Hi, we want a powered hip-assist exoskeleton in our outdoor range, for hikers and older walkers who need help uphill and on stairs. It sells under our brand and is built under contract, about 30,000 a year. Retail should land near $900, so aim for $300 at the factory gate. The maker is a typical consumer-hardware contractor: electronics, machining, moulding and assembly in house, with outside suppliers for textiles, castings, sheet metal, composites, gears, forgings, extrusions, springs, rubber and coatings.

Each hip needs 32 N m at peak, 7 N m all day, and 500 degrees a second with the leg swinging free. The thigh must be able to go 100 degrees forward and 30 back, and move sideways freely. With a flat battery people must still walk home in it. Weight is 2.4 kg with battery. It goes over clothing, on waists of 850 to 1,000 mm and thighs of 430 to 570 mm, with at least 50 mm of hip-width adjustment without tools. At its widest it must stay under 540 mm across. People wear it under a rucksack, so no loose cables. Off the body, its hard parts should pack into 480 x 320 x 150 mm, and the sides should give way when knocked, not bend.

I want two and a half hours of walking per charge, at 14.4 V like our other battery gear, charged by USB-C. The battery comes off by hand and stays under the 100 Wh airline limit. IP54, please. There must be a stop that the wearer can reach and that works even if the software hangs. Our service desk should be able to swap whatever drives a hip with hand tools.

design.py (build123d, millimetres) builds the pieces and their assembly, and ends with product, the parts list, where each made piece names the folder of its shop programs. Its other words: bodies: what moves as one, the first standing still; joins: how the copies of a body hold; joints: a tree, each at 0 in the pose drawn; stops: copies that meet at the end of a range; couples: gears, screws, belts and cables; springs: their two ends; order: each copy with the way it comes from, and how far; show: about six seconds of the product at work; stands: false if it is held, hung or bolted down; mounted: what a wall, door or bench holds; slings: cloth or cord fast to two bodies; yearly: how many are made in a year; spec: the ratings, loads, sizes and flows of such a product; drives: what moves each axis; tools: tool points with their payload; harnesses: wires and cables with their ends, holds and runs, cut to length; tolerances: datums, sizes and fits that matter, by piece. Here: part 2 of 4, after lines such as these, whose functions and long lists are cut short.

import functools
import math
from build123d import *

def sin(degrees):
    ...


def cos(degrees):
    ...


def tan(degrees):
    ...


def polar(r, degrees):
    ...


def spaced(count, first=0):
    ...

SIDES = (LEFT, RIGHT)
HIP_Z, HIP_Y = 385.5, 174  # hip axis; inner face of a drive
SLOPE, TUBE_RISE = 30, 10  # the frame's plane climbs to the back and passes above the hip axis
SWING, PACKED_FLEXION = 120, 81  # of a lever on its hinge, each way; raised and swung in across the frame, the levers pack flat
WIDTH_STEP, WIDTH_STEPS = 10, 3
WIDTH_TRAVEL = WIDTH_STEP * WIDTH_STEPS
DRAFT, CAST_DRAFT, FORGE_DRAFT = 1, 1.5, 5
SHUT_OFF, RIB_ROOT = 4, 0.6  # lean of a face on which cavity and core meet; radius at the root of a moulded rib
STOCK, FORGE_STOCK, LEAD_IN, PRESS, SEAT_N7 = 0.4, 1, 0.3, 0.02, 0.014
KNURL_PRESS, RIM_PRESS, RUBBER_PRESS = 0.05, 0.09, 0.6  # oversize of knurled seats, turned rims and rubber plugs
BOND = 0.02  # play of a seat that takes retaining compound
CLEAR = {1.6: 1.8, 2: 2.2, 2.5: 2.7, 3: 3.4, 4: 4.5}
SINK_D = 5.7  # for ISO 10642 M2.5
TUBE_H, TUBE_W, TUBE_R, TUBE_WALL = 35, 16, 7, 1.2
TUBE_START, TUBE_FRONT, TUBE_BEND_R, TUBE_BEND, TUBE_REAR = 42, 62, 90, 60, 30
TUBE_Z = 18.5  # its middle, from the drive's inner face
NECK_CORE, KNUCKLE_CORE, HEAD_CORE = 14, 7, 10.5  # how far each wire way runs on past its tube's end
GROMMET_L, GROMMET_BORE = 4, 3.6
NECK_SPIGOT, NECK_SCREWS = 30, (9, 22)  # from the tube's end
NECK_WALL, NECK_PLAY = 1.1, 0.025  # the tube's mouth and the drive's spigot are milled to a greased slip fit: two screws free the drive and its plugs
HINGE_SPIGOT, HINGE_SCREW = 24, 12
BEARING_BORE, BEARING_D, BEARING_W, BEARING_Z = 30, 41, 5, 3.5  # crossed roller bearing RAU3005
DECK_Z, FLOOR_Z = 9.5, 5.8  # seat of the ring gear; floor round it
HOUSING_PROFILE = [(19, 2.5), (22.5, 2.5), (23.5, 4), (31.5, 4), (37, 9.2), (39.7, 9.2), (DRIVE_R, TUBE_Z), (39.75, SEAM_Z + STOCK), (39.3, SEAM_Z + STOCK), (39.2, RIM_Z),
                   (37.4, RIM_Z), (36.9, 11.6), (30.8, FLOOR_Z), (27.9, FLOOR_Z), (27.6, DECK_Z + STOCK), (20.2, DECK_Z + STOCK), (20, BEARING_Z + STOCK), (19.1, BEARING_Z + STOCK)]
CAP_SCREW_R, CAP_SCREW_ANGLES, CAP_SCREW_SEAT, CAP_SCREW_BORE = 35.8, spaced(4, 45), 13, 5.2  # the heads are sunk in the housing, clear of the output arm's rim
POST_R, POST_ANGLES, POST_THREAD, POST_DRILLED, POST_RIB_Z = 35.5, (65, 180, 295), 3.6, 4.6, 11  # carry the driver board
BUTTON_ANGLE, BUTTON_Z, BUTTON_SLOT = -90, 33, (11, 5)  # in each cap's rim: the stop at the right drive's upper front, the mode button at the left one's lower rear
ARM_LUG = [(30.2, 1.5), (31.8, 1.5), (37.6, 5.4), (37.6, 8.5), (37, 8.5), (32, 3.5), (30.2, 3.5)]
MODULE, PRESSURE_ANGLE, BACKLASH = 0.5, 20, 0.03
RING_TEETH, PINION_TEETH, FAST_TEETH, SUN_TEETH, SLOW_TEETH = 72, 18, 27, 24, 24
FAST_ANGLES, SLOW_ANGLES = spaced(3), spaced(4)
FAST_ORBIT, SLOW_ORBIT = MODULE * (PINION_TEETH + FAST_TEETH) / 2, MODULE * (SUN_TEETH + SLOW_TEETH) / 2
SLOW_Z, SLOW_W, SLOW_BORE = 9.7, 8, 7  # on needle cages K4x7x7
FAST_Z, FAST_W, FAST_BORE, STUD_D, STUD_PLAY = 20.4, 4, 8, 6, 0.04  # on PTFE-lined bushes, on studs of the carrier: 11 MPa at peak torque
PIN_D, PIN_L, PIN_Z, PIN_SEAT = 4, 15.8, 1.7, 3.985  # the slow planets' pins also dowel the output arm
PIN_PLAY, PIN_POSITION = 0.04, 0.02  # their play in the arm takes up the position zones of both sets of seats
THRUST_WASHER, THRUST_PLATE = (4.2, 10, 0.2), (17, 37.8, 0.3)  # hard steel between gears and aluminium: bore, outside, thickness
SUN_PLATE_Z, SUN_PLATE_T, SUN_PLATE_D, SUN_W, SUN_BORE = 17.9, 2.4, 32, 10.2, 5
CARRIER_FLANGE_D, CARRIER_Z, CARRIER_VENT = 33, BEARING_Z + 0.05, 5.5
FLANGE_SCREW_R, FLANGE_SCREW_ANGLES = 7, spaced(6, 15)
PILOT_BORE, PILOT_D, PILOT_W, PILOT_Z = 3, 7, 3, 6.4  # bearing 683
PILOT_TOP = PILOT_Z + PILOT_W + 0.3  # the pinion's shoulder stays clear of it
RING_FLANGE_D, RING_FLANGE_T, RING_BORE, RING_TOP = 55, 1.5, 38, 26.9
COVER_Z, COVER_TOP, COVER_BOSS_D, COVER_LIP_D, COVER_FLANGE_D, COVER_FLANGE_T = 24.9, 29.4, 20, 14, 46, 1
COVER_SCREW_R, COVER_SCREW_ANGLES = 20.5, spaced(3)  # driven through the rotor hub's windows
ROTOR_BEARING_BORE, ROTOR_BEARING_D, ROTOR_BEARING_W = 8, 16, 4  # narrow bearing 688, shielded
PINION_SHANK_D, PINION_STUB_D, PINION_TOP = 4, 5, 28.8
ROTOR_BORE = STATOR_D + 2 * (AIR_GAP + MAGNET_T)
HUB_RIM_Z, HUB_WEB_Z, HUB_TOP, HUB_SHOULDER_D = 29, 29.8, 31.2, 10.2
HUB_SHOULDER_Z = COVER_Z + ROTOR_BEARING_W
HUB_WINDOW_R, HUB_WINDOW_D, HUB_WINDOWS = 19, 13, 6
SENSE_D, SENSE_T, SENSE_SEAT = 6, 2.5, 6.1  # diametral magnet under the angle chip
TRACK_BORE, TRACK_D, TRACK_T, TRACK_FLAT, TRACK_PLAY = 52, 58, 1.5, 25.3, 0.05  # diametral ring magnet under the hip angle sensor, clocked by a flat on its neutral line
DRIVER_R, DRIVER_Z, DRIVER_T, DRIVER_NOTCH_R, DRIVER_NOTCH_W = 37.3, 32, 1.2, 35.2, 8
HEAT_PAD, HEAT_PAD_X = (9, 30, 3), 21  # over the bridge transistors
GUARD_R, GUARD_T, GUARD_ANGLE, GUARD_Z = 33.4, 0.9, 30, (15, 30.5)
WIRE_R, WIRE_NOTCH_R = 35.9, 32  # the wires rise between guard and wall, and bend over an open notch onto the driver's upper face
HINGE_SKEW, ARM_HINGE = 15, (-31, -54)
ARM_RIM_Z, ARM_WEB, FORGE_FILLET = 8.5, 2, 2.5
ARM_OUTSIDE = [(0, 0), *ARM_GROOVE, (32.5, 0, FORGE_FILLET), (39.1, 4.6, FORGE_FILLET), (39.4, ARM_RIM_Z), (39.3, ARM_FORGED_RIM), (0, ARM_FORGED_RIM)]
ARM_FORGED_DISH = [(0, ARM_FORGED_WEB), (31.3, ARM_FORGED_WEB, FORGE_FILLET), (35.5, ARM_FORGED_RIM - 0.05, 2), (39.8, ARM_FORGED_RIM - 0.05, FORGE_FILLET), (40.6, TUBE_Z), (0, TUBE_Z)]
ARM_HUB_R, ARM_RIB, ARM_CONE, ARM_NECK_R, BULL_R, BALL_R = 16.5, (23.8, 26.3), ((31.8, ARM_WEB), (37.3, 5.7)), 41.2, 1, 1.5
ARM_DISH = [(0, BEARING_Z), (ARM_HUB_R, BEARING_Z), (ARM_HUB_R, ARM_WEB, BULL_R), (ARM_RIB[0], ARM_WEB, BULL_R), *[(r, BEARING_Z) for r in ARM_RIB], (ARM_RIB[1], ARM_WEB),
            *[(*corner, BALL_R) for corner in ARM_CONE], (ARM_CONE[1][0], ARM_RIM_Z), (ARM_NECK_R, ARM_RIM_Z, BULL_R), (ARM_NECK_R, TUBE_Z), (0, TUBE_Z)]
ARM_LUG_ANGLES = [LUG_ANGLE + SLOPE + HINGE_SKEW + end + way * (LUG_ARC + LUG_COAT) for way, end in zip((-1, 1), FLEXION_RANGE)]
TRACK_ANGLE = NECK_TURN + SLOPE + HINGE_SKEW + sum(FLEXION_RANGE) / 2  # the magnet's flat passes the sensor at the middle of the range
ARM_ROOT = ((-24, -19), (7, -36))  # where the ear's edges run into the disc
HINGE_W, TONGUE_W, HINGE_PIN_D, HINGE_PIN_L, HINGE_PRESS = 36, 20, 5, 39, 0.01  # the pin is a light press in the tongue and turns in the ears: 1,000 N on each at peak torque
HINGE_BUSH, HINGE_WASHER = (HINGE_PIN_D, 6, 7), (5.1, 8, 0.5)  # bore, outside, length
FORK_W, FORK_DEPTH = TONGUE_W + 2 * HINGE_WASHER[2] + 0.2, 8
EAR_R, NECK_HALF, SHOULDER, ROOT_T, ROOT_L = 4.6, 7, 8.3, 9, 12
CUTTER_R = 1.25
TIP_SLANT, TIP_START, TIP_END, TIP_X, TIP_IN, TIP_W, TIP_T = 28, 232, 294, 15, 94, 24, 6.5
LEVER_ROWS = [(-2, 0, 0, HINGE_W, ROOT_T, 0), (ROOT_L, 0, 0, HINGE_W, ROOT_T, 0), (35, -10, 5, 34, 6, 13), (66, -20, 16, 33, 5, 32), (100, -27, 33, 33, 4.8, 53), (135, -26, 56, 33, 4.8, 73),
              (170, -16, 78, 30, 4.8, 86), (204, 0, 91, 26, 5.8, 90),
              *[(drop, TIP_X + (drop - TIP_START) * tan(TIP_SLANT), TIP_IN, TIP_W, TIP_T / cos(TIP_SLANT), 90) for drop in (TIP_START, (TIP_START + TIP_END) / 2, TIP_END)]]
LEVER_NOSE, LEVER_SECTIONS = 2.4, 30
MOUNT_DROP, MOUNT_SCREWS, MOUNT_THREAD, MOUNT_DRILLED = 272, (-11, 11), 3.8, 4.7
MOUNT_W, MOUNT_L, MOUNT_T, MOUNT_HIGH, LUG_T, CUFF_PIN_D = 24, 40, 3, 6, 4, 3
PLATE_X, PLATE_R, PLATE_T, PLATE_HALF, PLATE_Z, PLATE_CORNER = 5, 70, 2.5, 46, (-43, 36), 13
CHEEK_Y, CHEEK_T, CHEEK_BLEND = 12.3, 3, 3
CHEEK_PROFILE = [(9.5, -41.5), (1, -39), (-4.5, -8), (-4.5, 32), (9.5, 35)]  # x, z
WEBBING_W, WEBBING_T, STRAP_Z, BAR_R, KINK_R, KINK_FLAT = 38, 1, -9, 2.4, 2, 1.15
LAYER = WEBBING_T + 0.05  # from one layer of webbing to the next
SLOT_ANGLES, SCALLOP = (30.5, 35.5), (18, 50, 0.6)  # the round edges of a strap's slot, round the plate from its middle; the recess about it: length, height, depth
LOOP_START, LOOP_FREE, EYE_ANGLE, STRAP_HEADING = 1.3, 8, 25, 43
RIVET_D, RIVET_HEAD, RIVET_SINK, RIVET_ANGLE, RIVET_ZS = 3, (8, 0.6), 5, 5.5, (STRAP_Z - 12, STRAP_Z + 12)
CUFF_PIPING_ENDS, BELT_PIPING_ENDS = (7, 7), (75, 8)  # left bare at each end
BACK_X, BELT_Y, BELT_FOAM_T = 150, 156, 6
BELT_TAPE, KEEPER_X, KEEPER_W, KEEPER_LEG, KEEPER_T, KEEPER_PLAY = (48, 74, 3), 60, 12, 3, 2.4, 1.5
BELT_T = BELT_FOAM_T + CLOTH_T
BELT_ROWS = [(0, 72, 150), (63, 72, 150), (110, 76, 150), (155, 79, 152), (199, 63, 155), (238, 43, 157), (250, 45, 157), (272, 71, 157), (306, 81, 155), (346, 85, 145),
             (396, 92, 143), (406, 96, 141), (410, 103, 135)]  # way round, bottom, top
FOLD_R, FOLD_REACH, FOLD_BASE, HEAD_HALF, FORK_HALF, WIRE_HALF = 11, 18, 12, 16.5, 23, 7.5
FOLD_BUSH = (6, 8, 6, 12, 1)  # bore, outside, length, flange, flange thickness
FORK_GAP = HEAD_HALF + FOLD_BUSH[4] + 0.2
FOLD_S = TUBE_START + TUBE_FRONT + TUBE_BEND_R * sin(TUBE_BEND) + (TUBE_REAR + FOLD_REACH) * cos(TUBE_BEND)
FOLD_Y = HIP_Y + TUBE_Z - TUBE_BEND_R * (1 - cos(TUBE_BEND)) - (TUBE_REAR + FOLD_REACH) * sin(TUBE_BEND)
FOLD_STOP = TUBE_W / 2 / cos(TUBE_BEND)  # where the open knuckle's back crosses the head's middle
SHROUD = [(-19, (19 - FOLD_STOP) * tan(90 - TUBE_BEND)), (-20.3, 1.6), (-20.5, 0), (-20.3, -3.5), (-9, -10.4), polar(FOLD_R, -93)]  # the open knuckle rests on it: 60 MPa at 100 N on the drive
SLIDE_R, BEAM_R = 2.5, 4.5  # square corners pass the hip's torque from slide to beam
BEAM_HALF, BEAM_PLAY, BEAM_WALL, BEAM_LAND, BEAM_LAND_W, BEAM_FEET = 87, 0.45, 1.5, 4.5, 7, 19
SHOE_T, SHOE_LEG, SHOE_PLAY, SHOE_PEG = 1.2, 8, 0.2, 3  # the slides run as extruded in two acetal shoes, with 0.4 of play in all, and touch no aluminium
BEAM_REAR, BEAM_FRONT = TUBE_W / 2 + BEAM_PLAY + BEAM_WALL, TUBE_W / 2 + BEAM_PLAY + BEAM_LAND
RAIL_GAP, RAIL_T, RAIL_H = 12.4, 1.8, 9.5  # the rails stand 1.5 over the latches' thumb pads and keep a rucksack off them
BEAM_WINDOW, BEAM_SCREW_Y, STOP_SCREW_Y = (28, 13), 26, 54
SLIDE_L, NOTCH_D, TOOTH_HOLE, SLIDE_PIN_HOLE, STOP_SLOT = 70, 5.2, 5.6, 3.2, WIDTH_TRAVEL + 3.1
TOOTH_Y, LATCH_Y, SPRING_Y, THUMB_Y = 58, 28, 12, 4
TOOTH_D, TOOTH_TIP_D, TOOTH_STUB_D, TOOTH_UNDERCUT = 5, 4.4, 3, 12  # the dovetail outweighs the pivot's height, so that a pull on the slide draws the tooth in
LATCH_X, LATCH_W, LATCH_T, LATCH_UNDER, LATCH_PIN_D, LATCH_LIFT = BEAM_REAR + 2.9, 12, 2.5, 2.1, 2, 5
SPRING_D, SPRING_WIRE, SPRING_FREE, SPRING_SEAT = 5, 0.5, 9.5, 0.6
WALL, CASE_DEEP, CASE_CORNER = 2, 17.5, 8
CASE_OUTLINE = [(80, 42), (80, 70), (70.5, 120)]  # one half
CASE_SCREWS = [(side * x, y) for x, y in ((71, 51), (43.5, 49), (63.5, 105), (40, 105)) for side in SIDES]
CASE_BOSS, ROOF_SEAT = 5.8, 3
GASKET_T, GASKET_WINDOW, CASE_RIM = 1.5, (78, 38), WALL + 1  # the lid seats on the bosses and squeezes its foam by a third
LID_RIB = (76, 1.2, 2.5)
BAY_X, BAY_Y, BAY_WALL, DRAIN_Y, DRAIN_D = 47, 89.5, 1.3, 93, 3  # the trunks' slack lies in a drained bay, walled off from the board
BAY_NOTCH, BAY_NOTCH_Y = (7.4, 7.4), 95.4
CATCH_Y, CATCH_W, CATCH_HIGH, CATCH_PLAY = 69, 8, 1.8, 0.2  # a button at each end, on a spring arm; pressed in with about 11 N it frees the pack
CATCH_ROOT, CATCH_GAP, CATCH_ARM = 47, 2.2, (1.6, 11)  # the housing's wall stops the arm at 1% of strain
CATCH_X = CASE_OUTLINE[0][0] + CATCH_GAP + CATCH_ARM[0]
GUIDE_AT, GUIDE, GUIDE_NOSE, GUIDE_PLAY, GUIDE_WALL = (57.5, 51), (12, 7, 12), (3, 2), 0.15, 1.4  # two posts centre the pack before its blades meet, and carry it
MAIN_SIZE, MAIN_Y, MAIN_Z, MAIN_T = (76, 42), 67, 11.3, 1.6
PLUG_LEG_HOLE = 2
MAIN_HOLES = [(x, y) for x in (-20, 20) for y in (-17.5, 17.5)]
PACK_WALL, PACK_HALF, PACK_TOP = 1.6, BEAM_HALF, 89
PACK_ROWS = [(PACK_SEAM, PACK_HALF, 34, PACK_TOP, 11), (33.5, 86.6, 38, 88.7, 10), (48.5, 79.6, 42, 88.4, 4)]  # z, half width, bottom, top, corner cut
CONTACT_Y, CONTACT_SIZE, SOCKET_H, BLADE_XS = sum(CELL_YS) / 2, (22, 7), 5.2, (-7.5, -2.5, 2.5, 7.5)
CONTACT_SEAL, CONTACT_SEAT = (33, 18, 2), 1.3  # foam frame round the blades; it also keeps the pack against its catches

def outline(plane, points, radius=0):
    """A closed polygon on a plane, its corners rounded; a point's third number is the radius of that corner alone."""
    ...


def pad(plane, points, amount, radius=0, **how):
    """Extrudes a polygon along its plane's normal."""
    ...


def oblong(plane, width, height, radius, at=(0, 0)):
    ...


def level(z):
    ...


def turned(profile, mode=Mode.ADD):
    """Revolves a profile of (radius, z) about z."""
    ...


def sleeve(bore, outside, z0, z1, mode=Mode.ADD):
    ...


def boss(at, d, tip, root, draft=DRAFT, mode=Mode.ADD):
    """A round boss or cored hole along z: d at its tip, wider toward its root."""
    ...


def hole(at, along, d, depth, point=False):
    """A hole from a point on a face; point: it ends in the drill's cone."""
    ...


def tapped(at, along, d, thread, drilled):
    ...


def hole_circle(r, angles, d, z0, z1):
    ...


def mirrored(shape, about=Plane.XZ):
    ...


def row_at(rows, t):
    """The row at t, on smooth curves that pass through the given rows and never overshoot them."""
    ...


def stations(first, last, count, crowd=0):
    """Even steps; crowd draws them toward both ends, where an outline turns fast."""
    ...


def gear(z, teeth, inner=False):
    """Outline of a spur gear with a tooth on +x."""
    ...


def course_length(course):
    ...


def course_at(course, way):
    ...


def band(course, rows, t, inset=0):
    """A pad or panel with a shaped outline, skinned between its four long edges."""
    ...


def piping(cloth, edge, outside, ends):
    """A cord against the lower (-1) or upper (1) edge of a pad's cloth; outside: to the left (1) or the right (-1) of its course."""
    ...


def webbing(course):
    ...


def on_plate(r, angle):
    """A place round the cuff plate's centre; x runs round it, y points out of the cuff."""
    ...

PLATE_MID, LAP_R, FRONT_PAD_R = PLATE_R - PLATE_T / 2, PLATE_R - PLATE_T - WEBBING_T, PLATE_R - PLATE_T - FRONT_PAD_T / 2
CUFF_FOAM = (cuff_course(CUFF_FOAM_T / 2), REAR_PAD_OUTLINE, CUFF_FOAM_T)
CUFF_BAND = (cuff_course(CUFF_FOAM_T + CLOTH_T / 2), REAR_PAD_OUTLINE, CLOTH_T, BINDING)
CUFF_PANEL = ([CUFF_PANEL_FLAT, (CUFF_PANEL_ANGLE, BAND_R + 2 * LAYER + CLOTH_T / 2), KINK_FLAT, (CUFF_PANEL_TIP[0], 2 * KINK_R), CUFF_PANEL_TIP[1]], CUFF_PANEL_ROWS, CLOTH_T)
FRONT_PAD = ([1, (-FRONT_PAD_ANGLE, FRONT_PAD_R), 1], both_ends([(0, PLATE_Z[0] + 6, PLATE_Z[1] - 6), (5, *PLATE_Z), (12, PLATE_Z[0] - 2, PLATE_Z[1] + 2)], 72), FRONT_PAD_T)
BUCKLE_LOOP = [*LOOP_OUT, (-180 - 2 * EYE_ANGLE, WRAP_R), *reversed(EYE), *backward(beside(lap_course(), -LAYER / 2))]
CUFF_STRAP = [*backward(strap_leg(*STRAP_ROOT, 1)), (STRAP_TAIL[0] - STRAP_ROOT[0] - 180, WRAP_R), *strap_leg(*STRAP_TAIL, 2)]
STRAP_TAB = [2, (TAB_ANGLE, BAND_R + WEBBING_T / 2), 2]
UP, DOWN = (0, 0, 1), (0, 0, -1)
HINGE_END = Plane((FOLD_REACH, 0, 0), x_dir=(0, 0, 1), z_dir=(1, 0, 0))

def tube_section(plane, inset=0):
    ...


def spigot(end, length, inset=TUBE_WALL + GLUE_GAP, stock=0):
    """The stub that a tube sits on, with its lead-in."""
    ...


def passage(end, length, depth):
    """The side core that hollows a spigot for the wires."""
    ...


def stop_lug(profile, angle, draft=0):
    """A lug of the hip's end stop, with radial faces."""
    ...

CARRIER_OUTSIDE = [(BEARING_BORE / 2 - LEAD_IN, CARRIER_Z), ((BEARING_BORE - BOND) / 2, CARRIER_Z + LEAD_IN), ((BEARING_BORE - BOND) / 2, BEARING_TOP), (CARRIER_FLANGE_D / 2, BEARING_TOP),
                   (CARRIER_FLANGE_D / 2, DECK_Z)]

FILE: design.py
CARRIER_INSIDE = [(PILOT_D / 2 + LEAD_IN, DECK_Z), ((PILOT_D - SEAT_N7) / 2, DECK_Z - LEAD_IN), ((PILOT_D - SEAT_N7) / 2, PILOT_Z), (CARRIER_VENT / 2, PILOT_Z), (CARRIER_VENT / 2, CARRIER_Z)]


def make_output_carrier():
    with BuildPart() as part:
        turned(CARRIER_OUTSIDE + CARRIER_INSIDE)
        with Locations(*[(*polar(SLOW_ORBIT, a), DECK_Z) for a in SLOW_ANGLES]):
            CounterSinkHole(PIN_SEAT / 2, PIN_SEAT / 2 + LEAD_IN, DECK_Z, 90)
        hole_circle(FLANGE_SCREW_R, FLANGE_SCREW_ANGLES, 2.5, 0, DECK_Z)
    return part.part


def planet(teeth, width, bore):
    with BuildPart() as part:
        extrude(gear(0, teeth), width, dir=UP)
        turned([(0, 0), (bore / 2 + LEAD_IN, 0), (bore / 2, LEAD_IN), (bore / 2, width - LEAD_IN), (bore / 2 + LEAD_IN, width), (0, width)], Mode.SUBTRACT)
    return part.part


def make_slow_planet():
    return planet(SLOW_TEETH, SLOW_W, SLOW_BORE)


def make_fast_planet():
    return planet(FAST_TEETH, FAST_W, FAST_BORE)


def make_sun_gear():
    return planet(SUN_TEETH, SUN_W, SUN_BORE)


STUD_TOP = FAST_Z + FAST_W - 0.1


def make_sun_carrier():
    """Carrier of the first stage, in one with its three studs; it floats on its planets. The sun's teeth are the spline that joins the two."""
    with BuildPart() as part:
        sleeve(0, SUN_PLATE_D, SUN_PLATE_Z, SUN_PLATE_Z + SUN_PLATE_T)
        extrude(gear(SUN_PLATE_Z, SUN_TEETH, inner=True), SUN_PLATE_T, dir=UP, mode=Mode.SUBTRACT)
        with Locations(*[(*polar(FAST_ORBIT, a), (SUN_PLATE_Z + STUD_TOP) / 2) for a in FAST_ANGLES]):
            Cylinder((STUD_D - STUD_PLAY) / 2, STUD_TOP - SUN_PLATE_Z)
    return part.part


def make_thrust_plate():
    return make_ring(*THRUST_PLATE)


def pinion_profile(stock=0):
    """From the pilot's end to the stub's; stock is left on the pilot for grinding. The pilot floats in its bearing."""
    pilot, stub, tip = PILOT_BORE / 2 - 0.005 + stock, (PINION_STUB_D + KNURL_PRESS) / 2, MODULE * (PINION_TEETH / 2 + 1)
    return [(pilot - LEAD_IN - stock, PILOT_Z), (pilot, PILOT_Z + LEAD_IN + stock), (pilot, PILOT_TOP), (PINION_SHANK_D / 2, PILOT_TOP), (PINION_SHANK_D / 2, FAST_Z), (tip, FAST_Z),
            (tip, COVER_Z), (stub, COVER_Z), (stub, PINION_TOP - LEAD_IN), (stub - LEAD_IN, PINION_TOP)]


def make_pinion():
    """The hardened straight knurl on its stub cuts into the rotor hub and carries the motor's torque."""
    with BuildPart() as part:
        profile = pinion_profile()
        turned([(0, PILOT_Z), *profile[:5], *profile[7:], (0, PINION_TOP)])
        extrude(gear(FAST_Z, PINION_TEETH), COVER_Z - FAST_Z, dir=UP)
    return part.part


COVER_OUTSIDE = [(RING_BORE / 2 - LEAD_IN, COVER_Z), (RING_BORE / 2 - 0.02, COVER_Z + LEAD_IN), (RING_BORE / 2 - 0.02, RING_TOP), (COVER_FLANGE_D / 2, RING_TOP),
                 (COVER_FLANGE_D / 2, RING_TOP + COVER_FLANGE_T), (COVER_BOSS_D / 2 + 1, RING_TOP + COVER_FLANGE_T), (COVER_BOSS_D / 2, COVER_TOP)]
COVER_INSIDE = [(COVER_LIP_D / 2, COVER_TOP), (COVER_LIP_D / 2, HUB_SHOULDER_Z), ((ROTOR_BEARING_D + BOND) / 2, HUB_SHOULDER_Z), ((ROTOR_BEARING_D + BOND) / 2, COVER_Z + LEAD_IN), (ROTOR_BEARING_D / 2 + LEAD_IN, COVER_Z)]


def make_gear_cover():
    with BuildPart() as part:
        turned(COVER_OUTSIDE + COVER_INSIDE)
        hole_circle(COVER_SCREW_R, COVER_SCREW_ANGLES, CLEAR[1.6], RING_TOP, COVER_TOP)
    return part.part


JOURNAL_D = ROTOR_BEARING_BORE - 0.04  # the pinion's knurl swells it by 0.03 at most, so the bearing stays a bonded slip fit
HUB_JOURNAL = [(ROTOR_BEARING_BORE / 2 - LEAD_IN, COVER_Z), (JOURNAL_D / 2, COVER_Z + LEAD_IN), (JOURNAL_D / 2, HUB_SHOULDER_Z), (HUB_SHOULDER_D / 2, HUB_SHOULDER_Z)]
HUB_WEB = [(HUB_SHOULDER_D / 2 + 0.5, HUB_WEB_Z - 0.25), (HUB_SHOULDER_D / 2 + 1.3, HUB_WEB_Z), (ROTOR_BORE / 2 - 2.2, HUB_WEB_Z), (ROTOR_BORE / 2 - 1.6, HUB_RIM_Z)]
HUB_RIM = [(ROTOR_BORE / 2 - LEAD_IN, HUB_RIM_Z), ((ROTOR_BORE + RIM_PRESS) / 2, HUB_RIM_Z + LEAD_IN), ((ROTOR_BORE + RIM_PRESS) / 2, HUB_TOP)]


def hub_windows():
    hole_circle(HUB_WINDOW_R, spaced(HUB_WINDOWS), HUB_WINDOW_D, HUB_RIM_Z, HUB_TOP)


def make_rotor_hub():
    with BuildPart() as part:
        turned([(0, COVER_Z), *HUB_JOURNAL, *HUB_WEB, *HUB_RIM, (0, HUB_TOP)])
        hole((0, 0, HUB_TOP), DOWN, PINION_STUB_D, HUB_TOP)
        hole((0, 0, HUB_TOP), DOWN, SENSE_SEAT, HUB_TOP - HUB_SHOULDER_Z)
        hub_windows()
    return part.part


def make_wire_guard():
    """Fence between the rotor and the wires that rise to the driver; its two ribs are bonded to the housing's wall."""
    low, high = GUARD_Z
    with BuildPart() as part:
        fence = [(GUARD_R + 0.15, low), (GUARD_R + 0.15 + GUARD_T, low), (GUARD_R + 0.3 + GUARD_T, high), (GUARD_R, high)]
        revolve(outline(Plane.XZ.rotated((0, 0, -GUARD_ANGLE)), fence), Axis.Z, 2 * GUARD_ANGLE)
        (top_r, top_z), (foot_r, foot_z) = HOUSING_PROFILE[10:12]
        for angle in (-GUARD_ANGLE, GUARD_ANGLE):
            ends = [(z, inner, foot_r + (top_r - foot_r) * (z - foot_z) / (top_z - foot_z) - 0.03, half) for z, inner, half in ((low, GUARD_R + 0.1, 0.7), (high, GUARD_R - 0.05, 0.9))]
            loft([outline(level(z).rotated((0, 0, angle)), [(inner, -half), (wall, -half), (wall, half), (inner, half)]) for z, inner, wall, half in ends])
    return part.part


def make_driver_board():
    with BuildPart() as part:
        with BuildSketch():
            Circle(DRIVER_R)
            with Locations(*[polar(CAP_SCREW_R + 0.6, a) for a in CAP_SCREW_ANGLES]):
                Circle(3.2, mode=Mode.SUBTRACT)
            with Locations(polar(DRIVER_NOTCH_R + 3, BUTTON_ANGLE)):
                RectangleRounded(DRIVER_NOTCH_W, 6, 1, mode=Mode.SUBTRACT)
            notch = Edge.make_three_point_arc(*[polar(WIRE_NOTCH_R + 4, a) for a in (4 - GUARD_ANGLE, 0, GUARD_ANGLE - 4)])
            SlotArc(notch, 8, mode=Mode.SUBTRACT)
        extrude(amount=DRIVER_T)
        hole_circle(POST_R, POST_ANGLES, CLEAR[1.6], 0, DRIVER_T)
    return part.part


def make_heat_pad():
    with BuildPart() as part:
        extrude(oblong(Plane.XY, *HEAT_PAD[:2], 1), HEAT_PAD[2])
    return part.part


def stop_land(z):
    """How far behind the hinge the lever's stop lies, so far off the arm's middle."""
    return (ROOT_T / 2 - z * cos(SWING)) / sin(SWING)


@functools.cache
def arm_forging():
    x, y = ARM_HINGE
    side = Plane.YZ.shift_origin((0, y, ARM_RIM_Z))
    ear = [(-EAR_R + EAR_R * tan(FORGE_DRAFT), EAR_R, EAR_R), (stop_land(EAR_R) - FORGE_STOCK, EAR_R, 2), (stop_land(NECK_HALF) - FORGE_STOCK, NECK_HALF, 1.5), (ROOT_L, NECK_HALF)]
    with BuildPart() as part:
        pad(level(ARM_RIM_Z), [(x - HINGE_W / 2, y - 8), (x + HINGE_W / 2, y - 8), (x + HINGE_W / 2, y + 5), ARM_ROOT[1], (0, -20), ARM_ROOT[0], (x - HINGE_W / 2, y + 5)], 8, both=True, taper=FORGE_DRAFT)
        pad(side, [(-EAR_R, 0), *ear, (39, 2), (39, 1 - ARM_RIM_Z), *[(back, -z, *radius) for back, z, *radius in reversed(ear)]], 60, both=True, mode=Mode.INTERSECT)
        turned(ARM_OUTSIDE)
        turned(ARM_FORGED_DISH, Mode.SUBTRACT)
    return part.part


def track(plane, play=0):
    """The ring magnet's outline, with the flat in its bore."""
    with BuildSketch(plane) as sketch:
        Circle(TRACK_D / 2)
        with BuildSketch(mode=Mode.SUBTRACT):
            Circle(TRACK_BORE / 2 - play)
            with Locations((TRACK_FLAT - play, 0)):
                Rectangle(TRACK_D, TRACK_D, align=(Align.MIN, Align.CENTER), mode=Mode.SUBTRACT)
    return sketch.sketch


@functools.cache
def make_left_output_arm():
    x, y = ARM_HINGE
    with BuildPart() as part:
        add(arm_forging())
        turned(ARM_DISH, Mode.SUBTRACT)
        for angle in ARM_LUG_ANGLES:
            add(stop_lug(ARM_LUG, angle))
        extrude(track(level(ARM_WEB).rotated((0, 0, TRACK_ANGLE)), TRACK_PLAY), TRACK_T, mode=Mode.SUBTRACT)
        extrude(oblong(Plane.XY, FORK_W, 20, BULL_R, (x, y + FORK_DEPTH - 10)), TUBE_Z, mode=Mode.SUBTRACT)
        for way in (-1, 1):
            land = [(y + back, ARM_RIM_Z + way * z) for back, z in ((0, EAR_R), (stop_land(EAR_R), EAR_R), (stop_land(ARM_RIM_Z), ARM_RIM_Z), (0, ARM_RIM_Z))]
            pad(Plane.YZ.offset(x), land, HINGE_W, both=True, mode=Mode.SUBTRACT)
        hole((x - HINGE_W / 2, y, ARM_RIM_Z), (1, 0, 0), HINGE_BUSH[1], HINGE_W)
        hole_circle(SLOW_ORBIT, SLOW_ANGLES, PIN_D + PIN_PLAY, PIN_Z - 0.3, BEARING_Z)
        with Locations(*[Plane((*polar(FLANGE_SCREW_R, a), 0), z_dir=DOWN) for a in FLANGE_SCREW_ANGLES]):
            CounterSinkHole(CLEAR[2.5] / 2, SINK_D / 2, BEARING_Z, 90)
    return part.part


def make_right_output_arm():
    return mirrored(make_left_output_arm())


# ---------------------------------------------------------------- lever and cuff
def lever_sections():
    """Plane, width and thickness of each section: a blunt nose, the flat root, the blade and its blunt end."""
    rows = [LEVER_ROWS[0], *[row_at(LEVER_ROWS, drop) for drop in stations(ROOT_L, TIP_END, LEVER_SECTIONS)]]
    first, last = rows[0], rows[-1]
    rows = [(first[0] - LEVER_NOSE, *first[1:3], first[3] - 5, first[4] - 7.6, first[5]), *rows,
            (last[0] + LEVER_NOSE, last[1] + LEVER_NOSE * tan(TIP_SLANT), last[2], last[3] - 6, last[4] - 5, last[5])]
    return [(Plane((x, -drop, -inward), x_dir=(cos(twist), 0, sin(twist)), z_dir=(0, -1, 0)), width, thick) for drop, x, inward, width, thick, twist in rows]


@functools.cache
def lever_forging():
    sections = [oblong(plane, width, thick, thick / 2) for plane, width, thick in lever_sections()]
    with BuildPart() as part:
        for some in (sections[2:-1], sections[1:3], sections[:2], sections[-2:]):
            loft(some)
    return part.part


# The back of the lever's tip, under the cuff pin: x runs up the lever
TIP_SEAT = Plane((TIP_X + (MOUNT_DROP - TIP_START) * tan(TIP_SLANT), -MOUNT_DROP, -TIP_IN), x_dir=(-sin(TIP_SLANT), cos(TIP_SLANT), 0), z_dir=(cos(TIP_SLANT), sin(TIP_SLANT), 0)).offset(TIP_T / 2)


@functools.cache
def make_left_lever():
    with BuildPart() as part:
        add(lever_forging())
        for way in (-1, 1):
            extrude(oblong(Plane.XY, 20, 20, CUTTER_R, (way * (TONGUE_W / 2 + 10), 10 - SHOULDER)), 8, both=True, mode=Mode.SUBTRACT)
        hole((-TONGUE_W / 2, 0, 0), (1, 0, 0), HINGE_PIN_D - HINGE_PRESS, TONGUE_W)
        for x in MOUNT_SCREWS:
            tapped(TIP_SEAT.from_local_coords((x, 0, 0.2)), -TIP_SEAT.z_dir, 3, MOUNT_THREAD + 0.2, MOUNT_DRILLED + 0.2)
    return part.part


def make_right_lever():
    return mirrored(make_left_lever())


def cuff_mount_moulding():
    """z stands off the lever's back, x runs along it."""
    with BuildPart() as part:
        extrude(oblong(Plane.XY, MOUNT_L, MOUNT_W, 4), MOUNT_T, taper=3)
        for way in (-1, 1):
            at = (0, way * (MOUNT_W / 2 - LUG_T / 2 - 0.2))
            loft([oblong(level(z), length, LUG_T - 2 * (z - MOUNT_T) * tan(DRAFT), 0.6, at) for z, length in ((MOUNT_T, 17), (MOUNT_HIGH + 2.6, 6.5), (MOUNT_HIGH + 3.6, 2.6))], ruled=True)
        for x in MOUNT_SCREWS:
            hole((x, 0, 0), UP, CLEAR[3], MOUNT_T)
    return part.part


def make_cuff_mount():
    with BuildPart() as part:
        add(cuff_mount_moulding())
        hole((0, -MOUNT_W / 2, MOUNT_HIGH), (0, 1, 0), CUFF_PIN_D + 0.1, MOUNT_W)
    return part.part


SLOT_EDGES = [on_plate(PLATE_MID, angle) for angle in SLOT_ANGLES]

def strap_slot():
    """The slot with its two round edges, and the recess that runs round it."""
    length, high, deep = SCALLOP
    with BuildPart() as part:
        extrude(oblong(Plane.YZ.offset(PLATE_X), length, high, 6, (SLOT_EDGES[1].position.Y - length / 2 + 4, STRAP_Z)), 22, taper=DRAFT)
        pad(level(STRAP_Z), [(0, 0), (PLATE_X + PLATE_R, 0), tuple(on_plate(2 * PLATE_R, sum(SLOT_ANGLES) / 2 + 1).position)[:2]], high, both=True, mode=Mode.INTERSECT)
        hole((PLATE_X + PLATE_R, 0, PLATE_Z[0]), UP, 2 * (PLATE_R - deep), 2 * high)
        with BuildSketch(level(STRAP_Z)):
            add(outline(Plane.XY, [tuple((edge * Pos(0, way * PLATE_T)).position)[:2] for way in (-1, 1) for edge in SLOT_EDGES[::-way]]))
            with Locations(*SLOT_EDGES):
                Circle(PLATE_T / 2, mode=Mode.SUBTRACT)
        extrude(amount=WEBBING_W / 2 + 1, both=True)
    return part.part


@functools.cache
def cuff_plate_moulding():
    low, high = PLATE_Z
    with BuildPart() as part:
        with BuildPart() as cheeks:
            for way in (-1, 1):
                outer, foot = CHEEK_Y + CHEEK_T, CHEEK_Y + CHEEK_T + CHEEK_BLEND + 1
                section = [(8, CHEEK_Y - 0.15), (9, foot), (7.9, foot), (6.8, outer + 0.15, CHEEK_BLEND), (-8, outer - 0.15), (-8, CHEEK_Y + 0.15)]
                pad(level(low), [(x, way * y, *radius) for x, y, *radius in section], high - low)
            pad(Plane.XZ, CHEEK_PROFILE, PLATE_HALF, 1, both=True, mode=Mode.INTERSECT)
        with BuildPart() as shell:
            with BuildSketch(level(low - 1)):
                with Locations((PLATE_X + PLATE_R, 0)):
                    Circle(PLATE_R)
                    Circle(PLATE_R - PLATE_T, mode=Mode.SUBTRACT)
            extrude(amount=high - low + 2)
            extrude(oblong(Plane.YZ.offset(28), 2 * PLATE_HALF, high - low, PLATE_CORNER, (0, (low + high) / 2)), -28, taper=DRAFT, mode=Mode.INTERSECT)
        add([strap_slot(), mirrored(strap_slot())], mode=Mode.SUBTRACT)
    return part.part


RIVETS = [Pos(0, 0, z) * on_plate(PLATE_R, way * RIVET_ANGLE) * Rot(-90, 0, 0) for way in (-1, 1) for z in RIVET_ZS]


def make_cuff_plate():
    with BuildPart() as part:
        add(cuff_plate_moulding())
        hole((0, -20, 0), (0, 1, 0), CUFF_PIN_D - 0.05, 40)
        with Locations(*RIVETS):
            CounterSinkHole((RIVET_D + 0.1) / 2, RIVET_SINK / 2, PLATE_T + 1, 90)
    return part.part


def make_front_pad():
    return band(*FRONT_PAD)


def make_cuff_foam():
    return band(*CUFF_FOAM)


def make_cuff_band():
    return band(*CUFF_BAND)


def make_lower_cuff_piping():
    return piping(CUFF_BAND, -1, -1, CUFF_PIPING_ENDS)


def make_upper_cuff_piping():
    return piping(CUFF_BAND, 1, -1, CUFF_PIPING_ENDS)


def make_left_cuff_panel():
    """A sleeve over the strap and its tail."""
    return band(*CUFF_PANEL)


def make_right_cuff_panel():
    return mirrored(make_left_cuff_panel())


RIVET_WAYS = [KINK_FLAT + math.radians(RIVET_ANGLE - LOOP_START) * (LAP_R + way * LAYER / 2) for way in (1, -1)]
LOOP_HOLES = [(way, z - STRAP_Z) for way in (RIVET_WAYS[0], course_length(BUCKLE_LOOP) - RIVET_WAYS[1]) for z in RIVET_ZS]


def make_buckle_loop():
    with BuildPart() as part:
        add(webbing(BUCKLE_LOOP))
        for way, z in LOOP_HOLES:
            place = course_at(BUCKLE_LOOP, way) * Pos(0, -0.6 * WEBBING_T, z)
            hole(place.position, place.y_axis.direction, RIVET_D, 1.2 * WEBBING_T)
    return part.part


def make_cuff_strap():
    return webbing(CUFF_STRAP)


def make_strap_tab():
    return webbing(STRAP_TAB)


# ---------------------------------------------------------------- frame
TUBE_COURSE = [TUBE_FRONT, (TUBE_BEND, TUBE_BEND_R), TUBE_REAR]
TUBE_HOLES = [course_at(TUBE_COURSE, way) for way in (*NECK_SCREWS, course_length(TUBE_COURSE) - HINGE_SCREW)]


def make_side_tube():
    with BuildPart() as part:
        with BuildLine() as path:
            front = Line((0, 0), (TUBE_FRONT, 0))
            bend = JernArc(front @ 1, front % 1, TUBE_BEND_R, TUBE_BEND)
            PolarLine(bend @ 1, TUBE_REAR, TUBE_BEND)
        end = Plane((0, 0, 0), x_dir=UP, z_dir=(1, 0, 0))
        sweep(tube_section(end), path.wire())
        sweep(tube_section(end, TUBE_WALL), path.wire(), mode=Mode.SUBTRACT)
        extrude(tube_section(end, NECK_WALL), NECK_SPIGOT, mode=Mode.SUBTRACT)
        for place in TUBE_HOLES:
            hole(place.position, place.y_axis.direction, CLEAR[3], TUBE_W)
    return part.part


@functools.cache
def knuckle_casting():
    half = TUBE_W / 2
    with BuildPart() as part:
        with BuildSketch():
            Circle(FOLD_R)
            Polygon(polar(FOLD_R, -80), (FOLD_REACH, -half), (FOLD_REACH, half), polar(FOLD_R, 80), align=None)
        extrude(amount=FORK_HALF, both=True)
        side = [(-FOLD_R - 1, FORK_HALF), (FOLD_BASE, FORK_HALF), (FOLD_REACH, FORK_HALF - 4)]
        pad(Plane.XZ, side + [(x, -z) for x, z in reversed(side)], FOLD_R + 1, both=True, taper=CAST_DRAFT, mode=Mode.INTERSECT)
        with BuildPart(mode=Mode.SUBTRACT) as gap:
            lean = (FOLD_R + 1) * tan(CAST_DRAFT)
            waist = [(-FOLD_R - 1, FORK_GAP + lean), (0, FORK_GAP), (FOLD_R + 1, FORK_GAP + lean)]
            pad(Plane.YZ, waist + [(y, -z) for y, z in reversed(waist)], FOLD_REACH, both=True)
            pad(Plane.XY, [(FOLD_BASE + 0.3, -half), (FOLD_REACH + 1, -half), (FOLD_REACH + 1, half), (FOLD_BASE + 1.9, half), (FOLD_BASE + 0.2, 4), (FOLD_BASE, 0)], FORK_HALF, both=True, mode=Mode.SUBTRACT)
        spigot(HINGE_END.offset(-0.5), HINGE_SPIGOT + 0.5)
        add(passage(HINGE_END, HINGE_SPIGOT, KNUCKLE_CORE), mode=Mode.SUBTRACT)
    return part.part


def make_fold_knuckle():
    with BuildPart() as part:
        add(knuckle_casting())
        hole((0, 0, -FORK_HALF), UP, FOLD_BUSH[1], 2 * FORK_HALF)
        hole((FOLD_REACH + HINGE_SCREW, 0, 0), (0, 1, 0), 3, TUBE_W)
    return part.part


HEAD_POCKET = [(-FOLD_STOP, 0), (-3, (3 - FOLD_STOP) * tan(90 - TUBE_BEND)), (3, -7.5), (8, -5), (8.6, FOLD_R + 1), (-FOLD_STOP, FOLD_R + 1)]


def head_pocket():
    """The room between the two pins where the wires cross the hinge, and the notch that the knuckle's corner enters."""
    with BuildPart() as part:
        pad(Plane.XY, HEAD_POCKET, HEAD_HALF, both=True)
        pad(Plane.YZ, [(-FOLD_R, 0.5 - WIRE_HALF), (FOLD_R + 1, -WIRE_HALF - 0.5), (FOLD_R + 1, WIRE_HALF + 0.5), (-FOLD_R, WIRE_HALF - 0.5)], FOLD_REACH, both=True, mode=Mode.INTERSECT)
        pad(Plane.XY, [(-FOLD_STOP, 0), (-FOLD_R - 0.1, (FOLD_R + 0.1 - FOLD_STOP) * tan(90 - TUBE_BEND)), (-FOLD_R, 0)], FORK_HALF, both=True)
    return part.part


@functools.cache
def head_casting():
    half = TUBE_W / 2
    with BuildPart() as part:
        with BuildSketch():
            Circle(FOLD_R)
            Polygon((-FOLD_STOP, 0), *SHROUD, (0, 0), align=None)
            Polygon((0, -half), (FOLD_REACH - 3, -half), (FOLD_REACH - 3, half), (0, half), align=None)
        extrude(amount=HEAD_HALF, both=True)
        pad(Plane.XZ, [(-2 * FOLD_R, -HEAD_HALF), (FOLD_REACH - 3, -HEAD_HALF), (FOLD_REACH - 3, HEAD_HALF), (-2 * FOLD_R, HEAD_HALF)], FOLD_R + 1, both=True, taper=CAST_DRAFT, mode=Mode.INTERSECT)
        with BuildPart() as collar:
            extrude(oblong(HINGE_END, TUBE_H + 0.2, TUBE_W, SLIDE_R), -5, taper=DRAFT)
            pad(Plane.XZ, [(FOLD_REACH - x, way * TUBE_H / 2) for way in (-1, 1) for x in (0, 4)[::way]], TUBE_W, both=True, taper=CAST_DRAFT, mode=Mode.INTERSECT)
        add(head_pocket(), mode=Mode.SUBTRACT)
        spigot(HINGE_END.offset(-0.5), HINGE_SPIGOT + 0.5)
        add(passage(HINGE_END, HINGE_SPIGOT, HEAD_CORE), mode=Mode.SUBTRACT)
    return part.part


def make_hinge_head():
    with BuildPart() as part:
        add(head_casting())
        hole((0, 0, -HEAD_HALF), UP, FOLD_BUSH[0] - PRESS, 2 * HEAD_HALF)
        hole((FOLD_REACH + HINGE_SCREW, 0, 0), (0, 1, 0), 3 - PRESS, TUBE_W)
    return part.part


ALONG_BEAM = Plane((0, 0, 0), x_dir=UP, z_dir=(0, 1, 0))  # y points to the rear
SLIDE_END = FOLD_Y - FOLD_REACH
NOTCH_YS = [TOOTH_Y - k * WIDTH_STEP for k in range(WIDTH_STEPS + 1)]


def slide_section():
    with BuildSketch() as sketch:
        RectangleRounded(TUBE_H, TUBE_W, SLIDE_R)
        add(tube_section(Plane.XY, TUBE_WALL), mode=Mode.SUBTRACT)
    return sketch.sketch


def make_width_slide():
    with BuildPart() as part:
        with BuildSketch(ALONG_BEAM.offset(SLIDE_END)):
            add(slide_section())
        extrude(amount=-SLIDE_L)
        extrude(oblong(Plane.YZ, STOP_SLOT, CLEAR[3], CLEAR[3] / 2, (STOP_SCREW_Y - WIDTH_TRAVEL / 2, 0)), -TUBE_W, mode=Mode.SUBTRACT)
        for y in NOTCH_YS:
            hole((0, y, 0), (1, 0, 0), NOTCH_D, TUBE_W)
        hole((0, SLIDE_END - HINGE_SCREW, 0), (-1, 0, 0), SLIDE_PIN_HOLE, TUBE_W)
    return part.part


def beam_section():
    with BuildSketch() as sketch:
        RectangleRounded(TUBE_H + 2 * (SHOE_T + BEAM_WALL), TUBE_W + 2 * (SHOE_T + BEAM_WALL), BEAM_R)
        with Locations((0, BEAM_REAR + SHOE_T)):
            Rectangle(RAIL_GAP, 2 * SHOE_T, mode=Mode.SUBTRACT)
        with Locations((0, -BEAM_FRONT)):
            Polygon((-BEAM_LAND_W / 2, 0), (BEAM_LAND_W / 2, 0), (BEAM_LAND_W / 2 + 2, 3), (-BEAM_LAND_W / 2 - 2, 3), align=None)
        with Locations(*[(way * BEAM_FEET / 2, 2 - BEAM_FRONT) for way in (-1, 1)]):
            RectangleRounded(RAIL_T, 4, 0.5)
        with Locations(*[(way * (RAIL_GAP + RAIL_T) / 2, BEAM_REAR + RAIL_H / 2 - 0.5) for way in (-1, 1)]):
            RectangleRounded(RAIL_T, RAIL_H + 1, 0.6)
        RectangleRounded(TUBE_H + 2 * SHOE_T, TUBE_W + 2 * SHOE_T, SLIDE_R + SHOE_T, mode=Mode.SUBTRACT)
        with Locations(*[(0, way * (TUBE_W / 2 + BEAM_PLAY + SHOE_T / 2)) for way in (-1, 1)]):
            Rectangle(RAIL_GAP + 2 * RAIL_T, SHOE_T)
    return sketch.sketch


SHOE_TOP = TUBE_H / 2 + SHOE_T


def shoe_profile(over):
    """The slide's edge with so much over it, as long and as deep as a shoe."""
    half, top = TUBE_W / 2 + over * (1 - SHOE_LEG * tan(0.5) / SHOE_T), TUBE_H / 2 + over
    with BuildPart() as part:
        foot = half + top * tan(0.5)
        pad(Plane.XZ, [(-foot, 0), (foot, 0), (half, top), (-half, top)], BEAM_HALF, SLIDE_R + over, both=True)
        extrude(oblong(level(SHOE_TOP - SHOE_LEG), TUBE_H, 2 * BEAM_HALF - 0.4, 1), SHOE_LEG + 1, taper=SHUT_OFF, mode=Mode.INTERSECT)
    return part.part


def make_slide_shoe():
    """Lines the beam's upper or lower edge from end to end; its peg sits in a hole of the beam."""
    with BuildPart() as part:
        add(shoe_profile(SHOE_T))
        add(shoe_profile(SHOE_PLAY), mode=Mode.SUBTRACT)
        boss((0, 0), SHOE_PEG - 0.1, SHOE_TOP + 1.5, SHOE_TOP)
    return part.part


def make_back_beam():
    with BuildPart() as part:
        with BuildSketch(ALONG_BEAM):
            add(beam_section())
        extrude(amount=BEAM_HALF, both=True)
        extrude(oblong(Plane.YZ, *BEAM_WINDOW, 4), -TUBE_W, mode=Mode.SUBTRACT)
        for side in SIDES:
            for y in (BEAM_SCREW_Y, STOP_SCREW_Y):
                hole((0, side * y, 0), (-1, 0, 0), 3, TUBE_W)
            hole((0, side * TOOTH_Y, 0), (1, 0, 0), TOOTH_HOLE, TUBE_W)
            hole((0, 0, 0), (0, 0, side), SHOE_PEG, TUBE_H)
            hole((BEAM_REAR, side * SPRING_Y, 0), (-1, 0, 0), SPRING_D + 0.5, SPRING_SEAT)
            hole((LATCH_X, side * LATCH_Y, -10), UP, LATCH_PIN_D - PRESS, 20)
    return part.part


def latch_moulding():
    """A rocker about y: its tooth on +x points down into the slide, its spring stands under the thumb end, and a rib under each end stops it."""
    tooth, thumb = TOOTH_Y - LATCH_Y, THUMB_Y - LATCH_Y
    with BuildPart() as part:
        extrude(oblong(level(LATCH_UNDER), tooth + 4 - thumb, LATCH_W, 3, ((tooth + 4 + thumb) / 2, 0)), LATCH_T, taper=3)
        for way in (-1, 1):
            extrude(oblong(level(LATCH_UNDER), 5.5, 2.8, 0.8, (0, way * (LATCH_W / 2 - 1.5))), -4.3, taper=2)
        extrude(oblong(level(LATCH_UNDER), 2, 8, 0.6, (tooth - 6, 0)), BEAM_REAR - LATCH_X - LATCH_UNDER, taper=2)
        extrude(oblong(level(LATCH_UNDER), 2, 6, 0.6, (thumb + 2.5, 0)), BEAM_REAR - LATCH_X - LATCH_UNDER - (thumb + 1.6) * tan(LATCH_LIFT), taper=2)
        hole((tooth, 0, LATCH_UNDER), UP, TOOTH_STUB_D, LATCH_T)
        boss((SPRING_Y - LATCH_Y, 0), SPRING_D - 1.6, LATCH_UNDER - 1.5, LATCH_UNDER, 5)
        for k in range(3):
            extrude(oblong(level(LATCH_UNDER + LATCH_T), 1.4, 8, 0.5, (thumb + 3 + 3 * k, 0)), 0.5, taper=15)
    return part.part


TOOTH_TIP, TOOTH_NECK = TUBE_W / 2 - TUBE_WALL - 0.5 - LATCH_X, TUBE_W / 2 + BEAM_PLAY - LATCH_X
TOOTH_DOVETAIL = [(TOOTH_TIP_D / 2, TOOTH_TIP), (TOOTH_TIP_D / 2 - (TOOTH_NECK - TOOTH_TIP) * tan(TOOTH_UNDERCUT), TOOTH_NECK), (TOOTH_D / 2, TOOTH_NECK)]
TOOTH_STUB = [(TOOTH_STUB_D / 2 - LEAD_IN, LATCH_UNDER + LATCH_T), ((TOOTH_STUB_D + KNURL_PRESS) / 2, LATCH_UNDER + LATCH_T - LEAD_IN), ((TOOTH_STUB_D + KNURL_PRESS) / 2, LATCH_UNDER), (TOOTH_D / 2, LATCH_UNDER)]


def make_latch_tooth():
    """Its knurled stub is pressed into the latch; under a hard pull its shank leans on the beam's hole."""
    with BuildPart() as part:
        turned([(0, TOOTH_TIP), *TOOTH_DOVETAIL, *reversed(TOOTH_STUB), (0, LATCH_UNDER + LATCH_T)])
    return part.part


def make_width_latch():
    with BuildPart() as part:
        add(latch_moulding())
        hole((0, -LATCH_W / 2, 0), (0, 1, 0), LATCH_PIN_D + 0.1, LATCH_W)
    return part.part


# ---------------------------------------------------------------- lumbar module
FRAME = Pos(0, 0, HIP_Z) * Rot(0, -SLOPE, 0) * Pos(0, 0, TUBE_RISE)
BEAM = FRAME * Pos(FOLD_S, 0, 0)
LUMBAR = Plane((BACK_X, 0, HIP_Z), x_dir=(0, 1, 0), z_dir=(1, 0, 0)).location
ROOF = Plane(LUMBAR.inverse() * BEAM * Pos(-BEAM_FRONT, 0, 0) * Plane.YZ.location)  # the sloping face that the beam lies on


def case_outline(z, inset=0):
    with BuildSketch(level(z)) as sketch:
        add(outline(Plane.XY, CASE_OUTLINE + [(-x, y) for x, y in reversed(CASE_OUTLINE)], CASE_CORNER))
        if inset:
            offset(amount=-inset)
    return sketch.sketch


def case_body(inset=0, rim=CASE_RIM):
    """The housing's outside, or its room."""
    roof = ROOF.offset(-inset).origin
    side = [(30, 0), (30, CASE_DEEP - inset), *[(roof.Y + (roof.Z - z) / tan(SLOPE), z) for z in (CASE_DEEP - inset, 0)]]
    with BuildPart() as part:
        extrude(case_outline(rim, inset), CASE_DEEP, taper=DRAFT)
        pad(Plane.YZ, side, PACK_HALF, both=True, mode=Mode.INTERSECT)
    return part.part


def case_rooms():
    """The board's room and the bay, with a wall between them. Their corners on floor and roof are rounded by half the housing's wall."""
    with BuildPart() as part:
        add(case_body(WALL))
        with BuildPart(mode=Mode.SUBTRACT) as wall:
            for way, mode in ((1, Mode.ADD), (-1, Mode.SUBTRACT)):
                bay = oblong(level(CASE_RIM), 2 * BAY_X + way * BAY_WALL, 50 + way * BAY_WALL, 1.9 + way * BAY_WALL / 2, (0, BAY_Y + 25))
                extrude(bay, CASE_DEEP, taper=-way * DRAFT * 0.6, mode=mode)
        edges = [edge for face in part.faces() if face.normal_at().Z > 0.5 for edge in face.edges()]
        fillet([edge for edge in edges if edges.count(edge) == 1 and edge.center().Z > CASE_RIM + 0.1], WALL / 2)
        for plane in BAY_PLANES.values():
            pad(plane, bay_notch(), BAY_WALL, both=True)
    return part.part


ROOF_SCREWS = [side * y for side in SIDES for y in (BEAM_SCREW_Y, STOP_SCREW_Y)]
BAY_PLANES = {side: Plane((side * BAY_X, BAY_NOTCH_Y, CASE_RIM), x_dir=(0, 1, 0), z_dir=(1, 0, 0)) for side in SIDES}


def bay_notch(more=0):
    """Outline of a notch in the bay's wall, from the rim."""
    half, deep = BAY_NOTCH[0] / 2 + more, BAY_NOTCH[1] + more
    return [(-half, 0), (half, 0), (half - 0.4, deep - 1.5), (half - 1.9, deep), (1.9 - half, deep), (0.4 - half, deep - 1.5)]


def make_bay_grommet():
    """Straddles the bay's wall, seals the trunk, and keeps the slide's pull off the plugs. It is slit toward the lid."""
    half = BAY_WALL / 2 + 0.1
    with BuildPart() as part:
        pad(Plane.XY, bay_notch(RUBBER_PRESS / 2), half, both=True)
        for way in (-1, 1):
            pad(level(way * half), bay_notch(1.1), way * 1.2)
        hole((0, BAY_NOTCH[1] / 2, -3), UP, GROMMET_BORE, 6)
        Box(RUBBER_PRESS, BAY_NOTCH[1], 6, mode=Mode.SUBTRACT)
    return part.part


def guide_post(side, inset=0, root=CASE_DEEP):
    """A post of the pack with its tapered nose, or the core inside it."""
    (width, high, long), (nose, lead) = GUIDE, GUIDE_NOSE
    rows = [(root, inset), (CASE_DEEP - long + nose, inset + 0.12)] + [(CASE_DEEP - long, lead)] * (not inset)
    with BuildPart() as part:
        loft([oblong(level(z), width - 2 * less, high - 2 * less, max(2 - less, 0.6), (side * GUIDE_AT[0], GUIDE_AT[1])) for z, less in rows], ruled=True)
    return part.part


def guide_pocket(side, wall=0):
    more = GUIDE_PLAY + wall
    with BuildPart() as part:
        extrude(oblong(level(CASE_DEEP), GUIDE[0] + 2 * more, GUIDE[1] + 2 * more, 2 + more, (side * GUIDE_AT[0], GUIDE_AT[1])), -GUIDE[2] - 0.3 - wall, taper=0.7)
    return part.part


def catch_arm():
    """The right end's spring arm with its button: a ramp toward the pack, a square face against it."""
    (thick, deep), wall, end = CATCH_ARM, CASE_OUTLINE[0][0] - WALL, CATCH_Y + CATCH_W / 2 + 0.5
    with BuildPart() as part:
        inner, outer, foot = CATCH_X - thick, CATCH_X, CATCH_ROOT - 2.4
        loft([outline(level(CASE_RIM + z), [(wall - 2 + less, foot + less), (outer - less, foot + less), (outer - less, end - less), (inner + less, end - less), (inner + less, CATCH_ROOT - less),
                                            (wall - 0.5 + less, CATCH_ROOT - less)], 0.6) for z in (0, deep) for less in [z * tan(0.6)]], ruled=True)
        button = ((0, CATCH_HIGH, CATCH_W), (5, CATCH_HIGH - 0.1, CATCH_W - 0.2), (deep - 1, -0.2, CATCH_W - 0.4))
        loft([oblong(level(CASE_RIM + z), high + 1, width, 0.3, (CATCH_X + (high - 1) / 2, CATCH_Y)) for z, high, width in button], ruled=True)
    return part.part


@functools.cache
def case_moulding():
    with BuildPart() as part:
        extrude(oblong(level(CASE_DEEP), CONTACT_SEAL[0] + 6, CONTACT_SEAL[1] + 6, 4, (0, CONTACT_Y)), -WALL - CONTACT_SEAT, taper=15)
        for x in ROOF_SCREWS:
            with Locations(ROOF.offset(-ROOF_SEAT).location * Pos(x, 0)):
                Cone(3.7, 4.9, 1.5, align=(Align.CENTER, Align.CENTER, Align.MIN))
        for at in CASE_SCREWS:
            boss(at, CASE_BOSS, WALL, CASE_DEEP)
        for x, y in MAIN_HOLES:
            boss((x, MAIN_Y + y), 4.6, MAIN_Z, CASE_DEEP)
        add(case_body(WALL / 2, WALL), mode=Mode.INTERSECT)
        add(case_body() - case_rooms())
        for at in CASE_SCREWS:
            boss(at, 2.2, CASE_DEEP - 1.5 if at[1] < BAY_Y else 10, WALL, 0.5, Mode.SUBTRACT)
        for x, y in MAIN_HOLES:
            boss((x, MAIN_Y + y), 1.65, CASE_DEEP - 0.8, MAIN_Z, 0.5, Mode.SUBTRACT)
        extrude(oblong(level(WALL), BEAM_WINDOW[0], BEAM_WINDOW[1] * cos(SLOPE) + 0.5, 4, (0, ROOF.origin.Y)), CASE_DEEP, taper=DRAFT, mode=Mode.SUBTRACT)
        extrude(oblong(level(MAIN_Z), CONTACT_SIZE[0] + 0.8, CONTACT_SIZE[1] + 0.8, 0.8, (0, CONTACT_Y)), 8, taper=DRAFT, mode=Mode.SUBTRACT)
        extrude(oblong(level(CASE_DEEP), CONTACT_SEAL[0] + 0.8, CONTACT_SEAL[1] + 0.8, 2.4, (0, CONTACT_Y)), -CONTACT_SEAT, taper=3, mode=Mode.SUBTRACT)
        add([catch_arm(), mirrored(catch_arm(), Plane.YZ)])
        for side in SIDES:
            add(guide_pocket(side, GUIDE_WALL))
            add(guide_pocket(side), mode=Mode.SUBTRACT)
    return part.part


def make_lumbar_housing():
    with BuildPart() as part:
        add(case_moulding())
        for x in ROOF_SCREWS:
            hole(ROOF.from_local_coords((x, 0, 0)), -ROOF.z_dir, CLEAR[3], ROOF_SEAT)
    return part.part


KEEPER_Y, KEEPER_SLOT = sum(BELT_ROWS[0][1:]) / 2, (BELT_ROWS[0][2] - BELT_ROWS[0][1] + 1, BELT_TAPE[2] + BELT_T + KEEPER_PLAY)
KEEPER_FACE = -KEEPER_SLOT[1] - KEEPER_T


def keeper_slot(side, reach=KEEPER_W + 1):
    """The wing's way under a keeper."""
    with BuildPart() as part:
        ends = [(side * (KEEPER_X - KEEPER_W / 2 - 0.5 + x), x * tan(DRAFT)) for x in (0, reach)]
        loft([outline(Plane.YZ.offset(x), [(KEEPER_Y + way * (KEEPER_SLOT[0] / 2 + more), z) for way in (-1, 1) for z in (0, -KEEPER_SLOT[1] - more)[::way]]) for x, more in ends])
    return part.part


def make_lumbar_lid():
    """Shuts the housing and is the belt's back plate."""
    span = KEEPER_SLOT[0] + 2 * KEEPER_LEG
    with BuildPart() as part:
        extrude(case_outline(WALL), -WALL, taper=3)
        extrude(oblong(level(WALL), 2 * CASE_OUTLINE[-1][0], span + 2, 2, (0, KEEPER_Y)), -WALL, taper=3)
        for side in SIDES:
            extrude(oblong(Plane.XY, KEEPER_W, span, 1, (side * KEEPER_X, KEEPER_Y)), KEEPER_FACE, taper=DRAFT)
            add(keeper_slot(side), mode=Mode.SUBTRACT)
        for at in CASE_SCREWS[4:6]:
            boss(at, CASE_BOSS + 0.2, -KEEPER_SLOT[1], KEEPER_FACE, mode=Mode.SUBTRACT)
        for way in (-1, 1):
            extrude(oblong(level(WALL), *LID_RIB[:2], 0.4, (0, MAIN_Y + way * (GASKET_WINDOW[1] / 2 - 1))), LID_RIB[2], taper=2)
        for at in CASE_SCREWS:
            hole((*at, 0), UP, CLEAR[3], WALL)
        hole((0, DRAIN_Y, 0), UP, DRAIN_D, WALL)
    return part.part


GASKET_HOLES = [*[(at, CASE_BOSS - RUBBER_PRESS) for at in CASE_SCREWS], ((0, DRAIN_Y), DRAIN_D + 1)]


def make_lid_gasket():
    """Self-adhesive closed-cell foam. The rim and the bay's wall press into it, and it hugs each screw boss."""
    with BuildPart() as part:
        extrude(case_outline(0), GASKET_T, dir=UP)
        extrude(oblong(Plane.XY, *GASKET_WINDOW, 1, (0, MAIN_Y)), GASKET_T, mode=Mode.SUBTRACT)
        for at, d in GASKET_HOLES:
            hole((*at, 0), UP, d, GASKET_T)
    return part.part


def make_contact_seal():
    with BuildPart() as part:
        extrude(oblong(Plane.XY, *CONTACT_SEAL[:2], 2), CONTACT_SEAL[2])
        extrude(oblong(Plane.XY, CONTACT_SIZE[0] + 1, CONTACT_SIZE[1] + 1, 1), CONTACT_SEAL[2], mode=Mode.SUBTRACT)
    return part.part


def make_main_board():
    with BuildPart() as part:
        extrude(oblong(Plane.XY, *MAIN_SIZE, 2), MAIN_T)
        for at in MAIN_HOLES:
            hole((*at, 0), UP, 2.4, MAIN_T)
        for x in BLADE_XS:
            hole((x, CONTACT_Y - MAIN_Y, 0), UP, PLUG_LEG_HOLE, MAIN_T)
    return part.part


def pack_outline(row, inset=0, z=None):
    half, bottom, top, cut = row[1] - inset, row[2] + inset, row[3] - inset, row[4] - 0.6 * inset
    side = [(half - cut, bottom), (half, bottom + cut), (half, top - 3 + 0.6 * inset), (half - 3 + 0.6 * inset, top)]
    return outline(level(row[0] if z is None else z), side + [(-x, y) for x, y in reversed(side)], max(2.6 - inset, 0.8))


def pack_body(inset=0):
    with BuildPart() as part:
        loft([pack_outline(PACK_ROWS[0], inset), pack_outline(PACK_ROWS[1], inset), pack_outline(PACK_ROWS[2], inset)], ruled=True)
        if inset:
            split(bisect_by=level(PACK_ROWS[2][0] - inset), keep=Keep.BOTTOM)
    return part.part


def pack_room():
    with BuildPart() as part:
        add(pack_body(PACK_WALL))
        fillet(part.faces().sort_by(Axis.Z)[-1].edges(), PACK_WALL / 2)
    return part.part
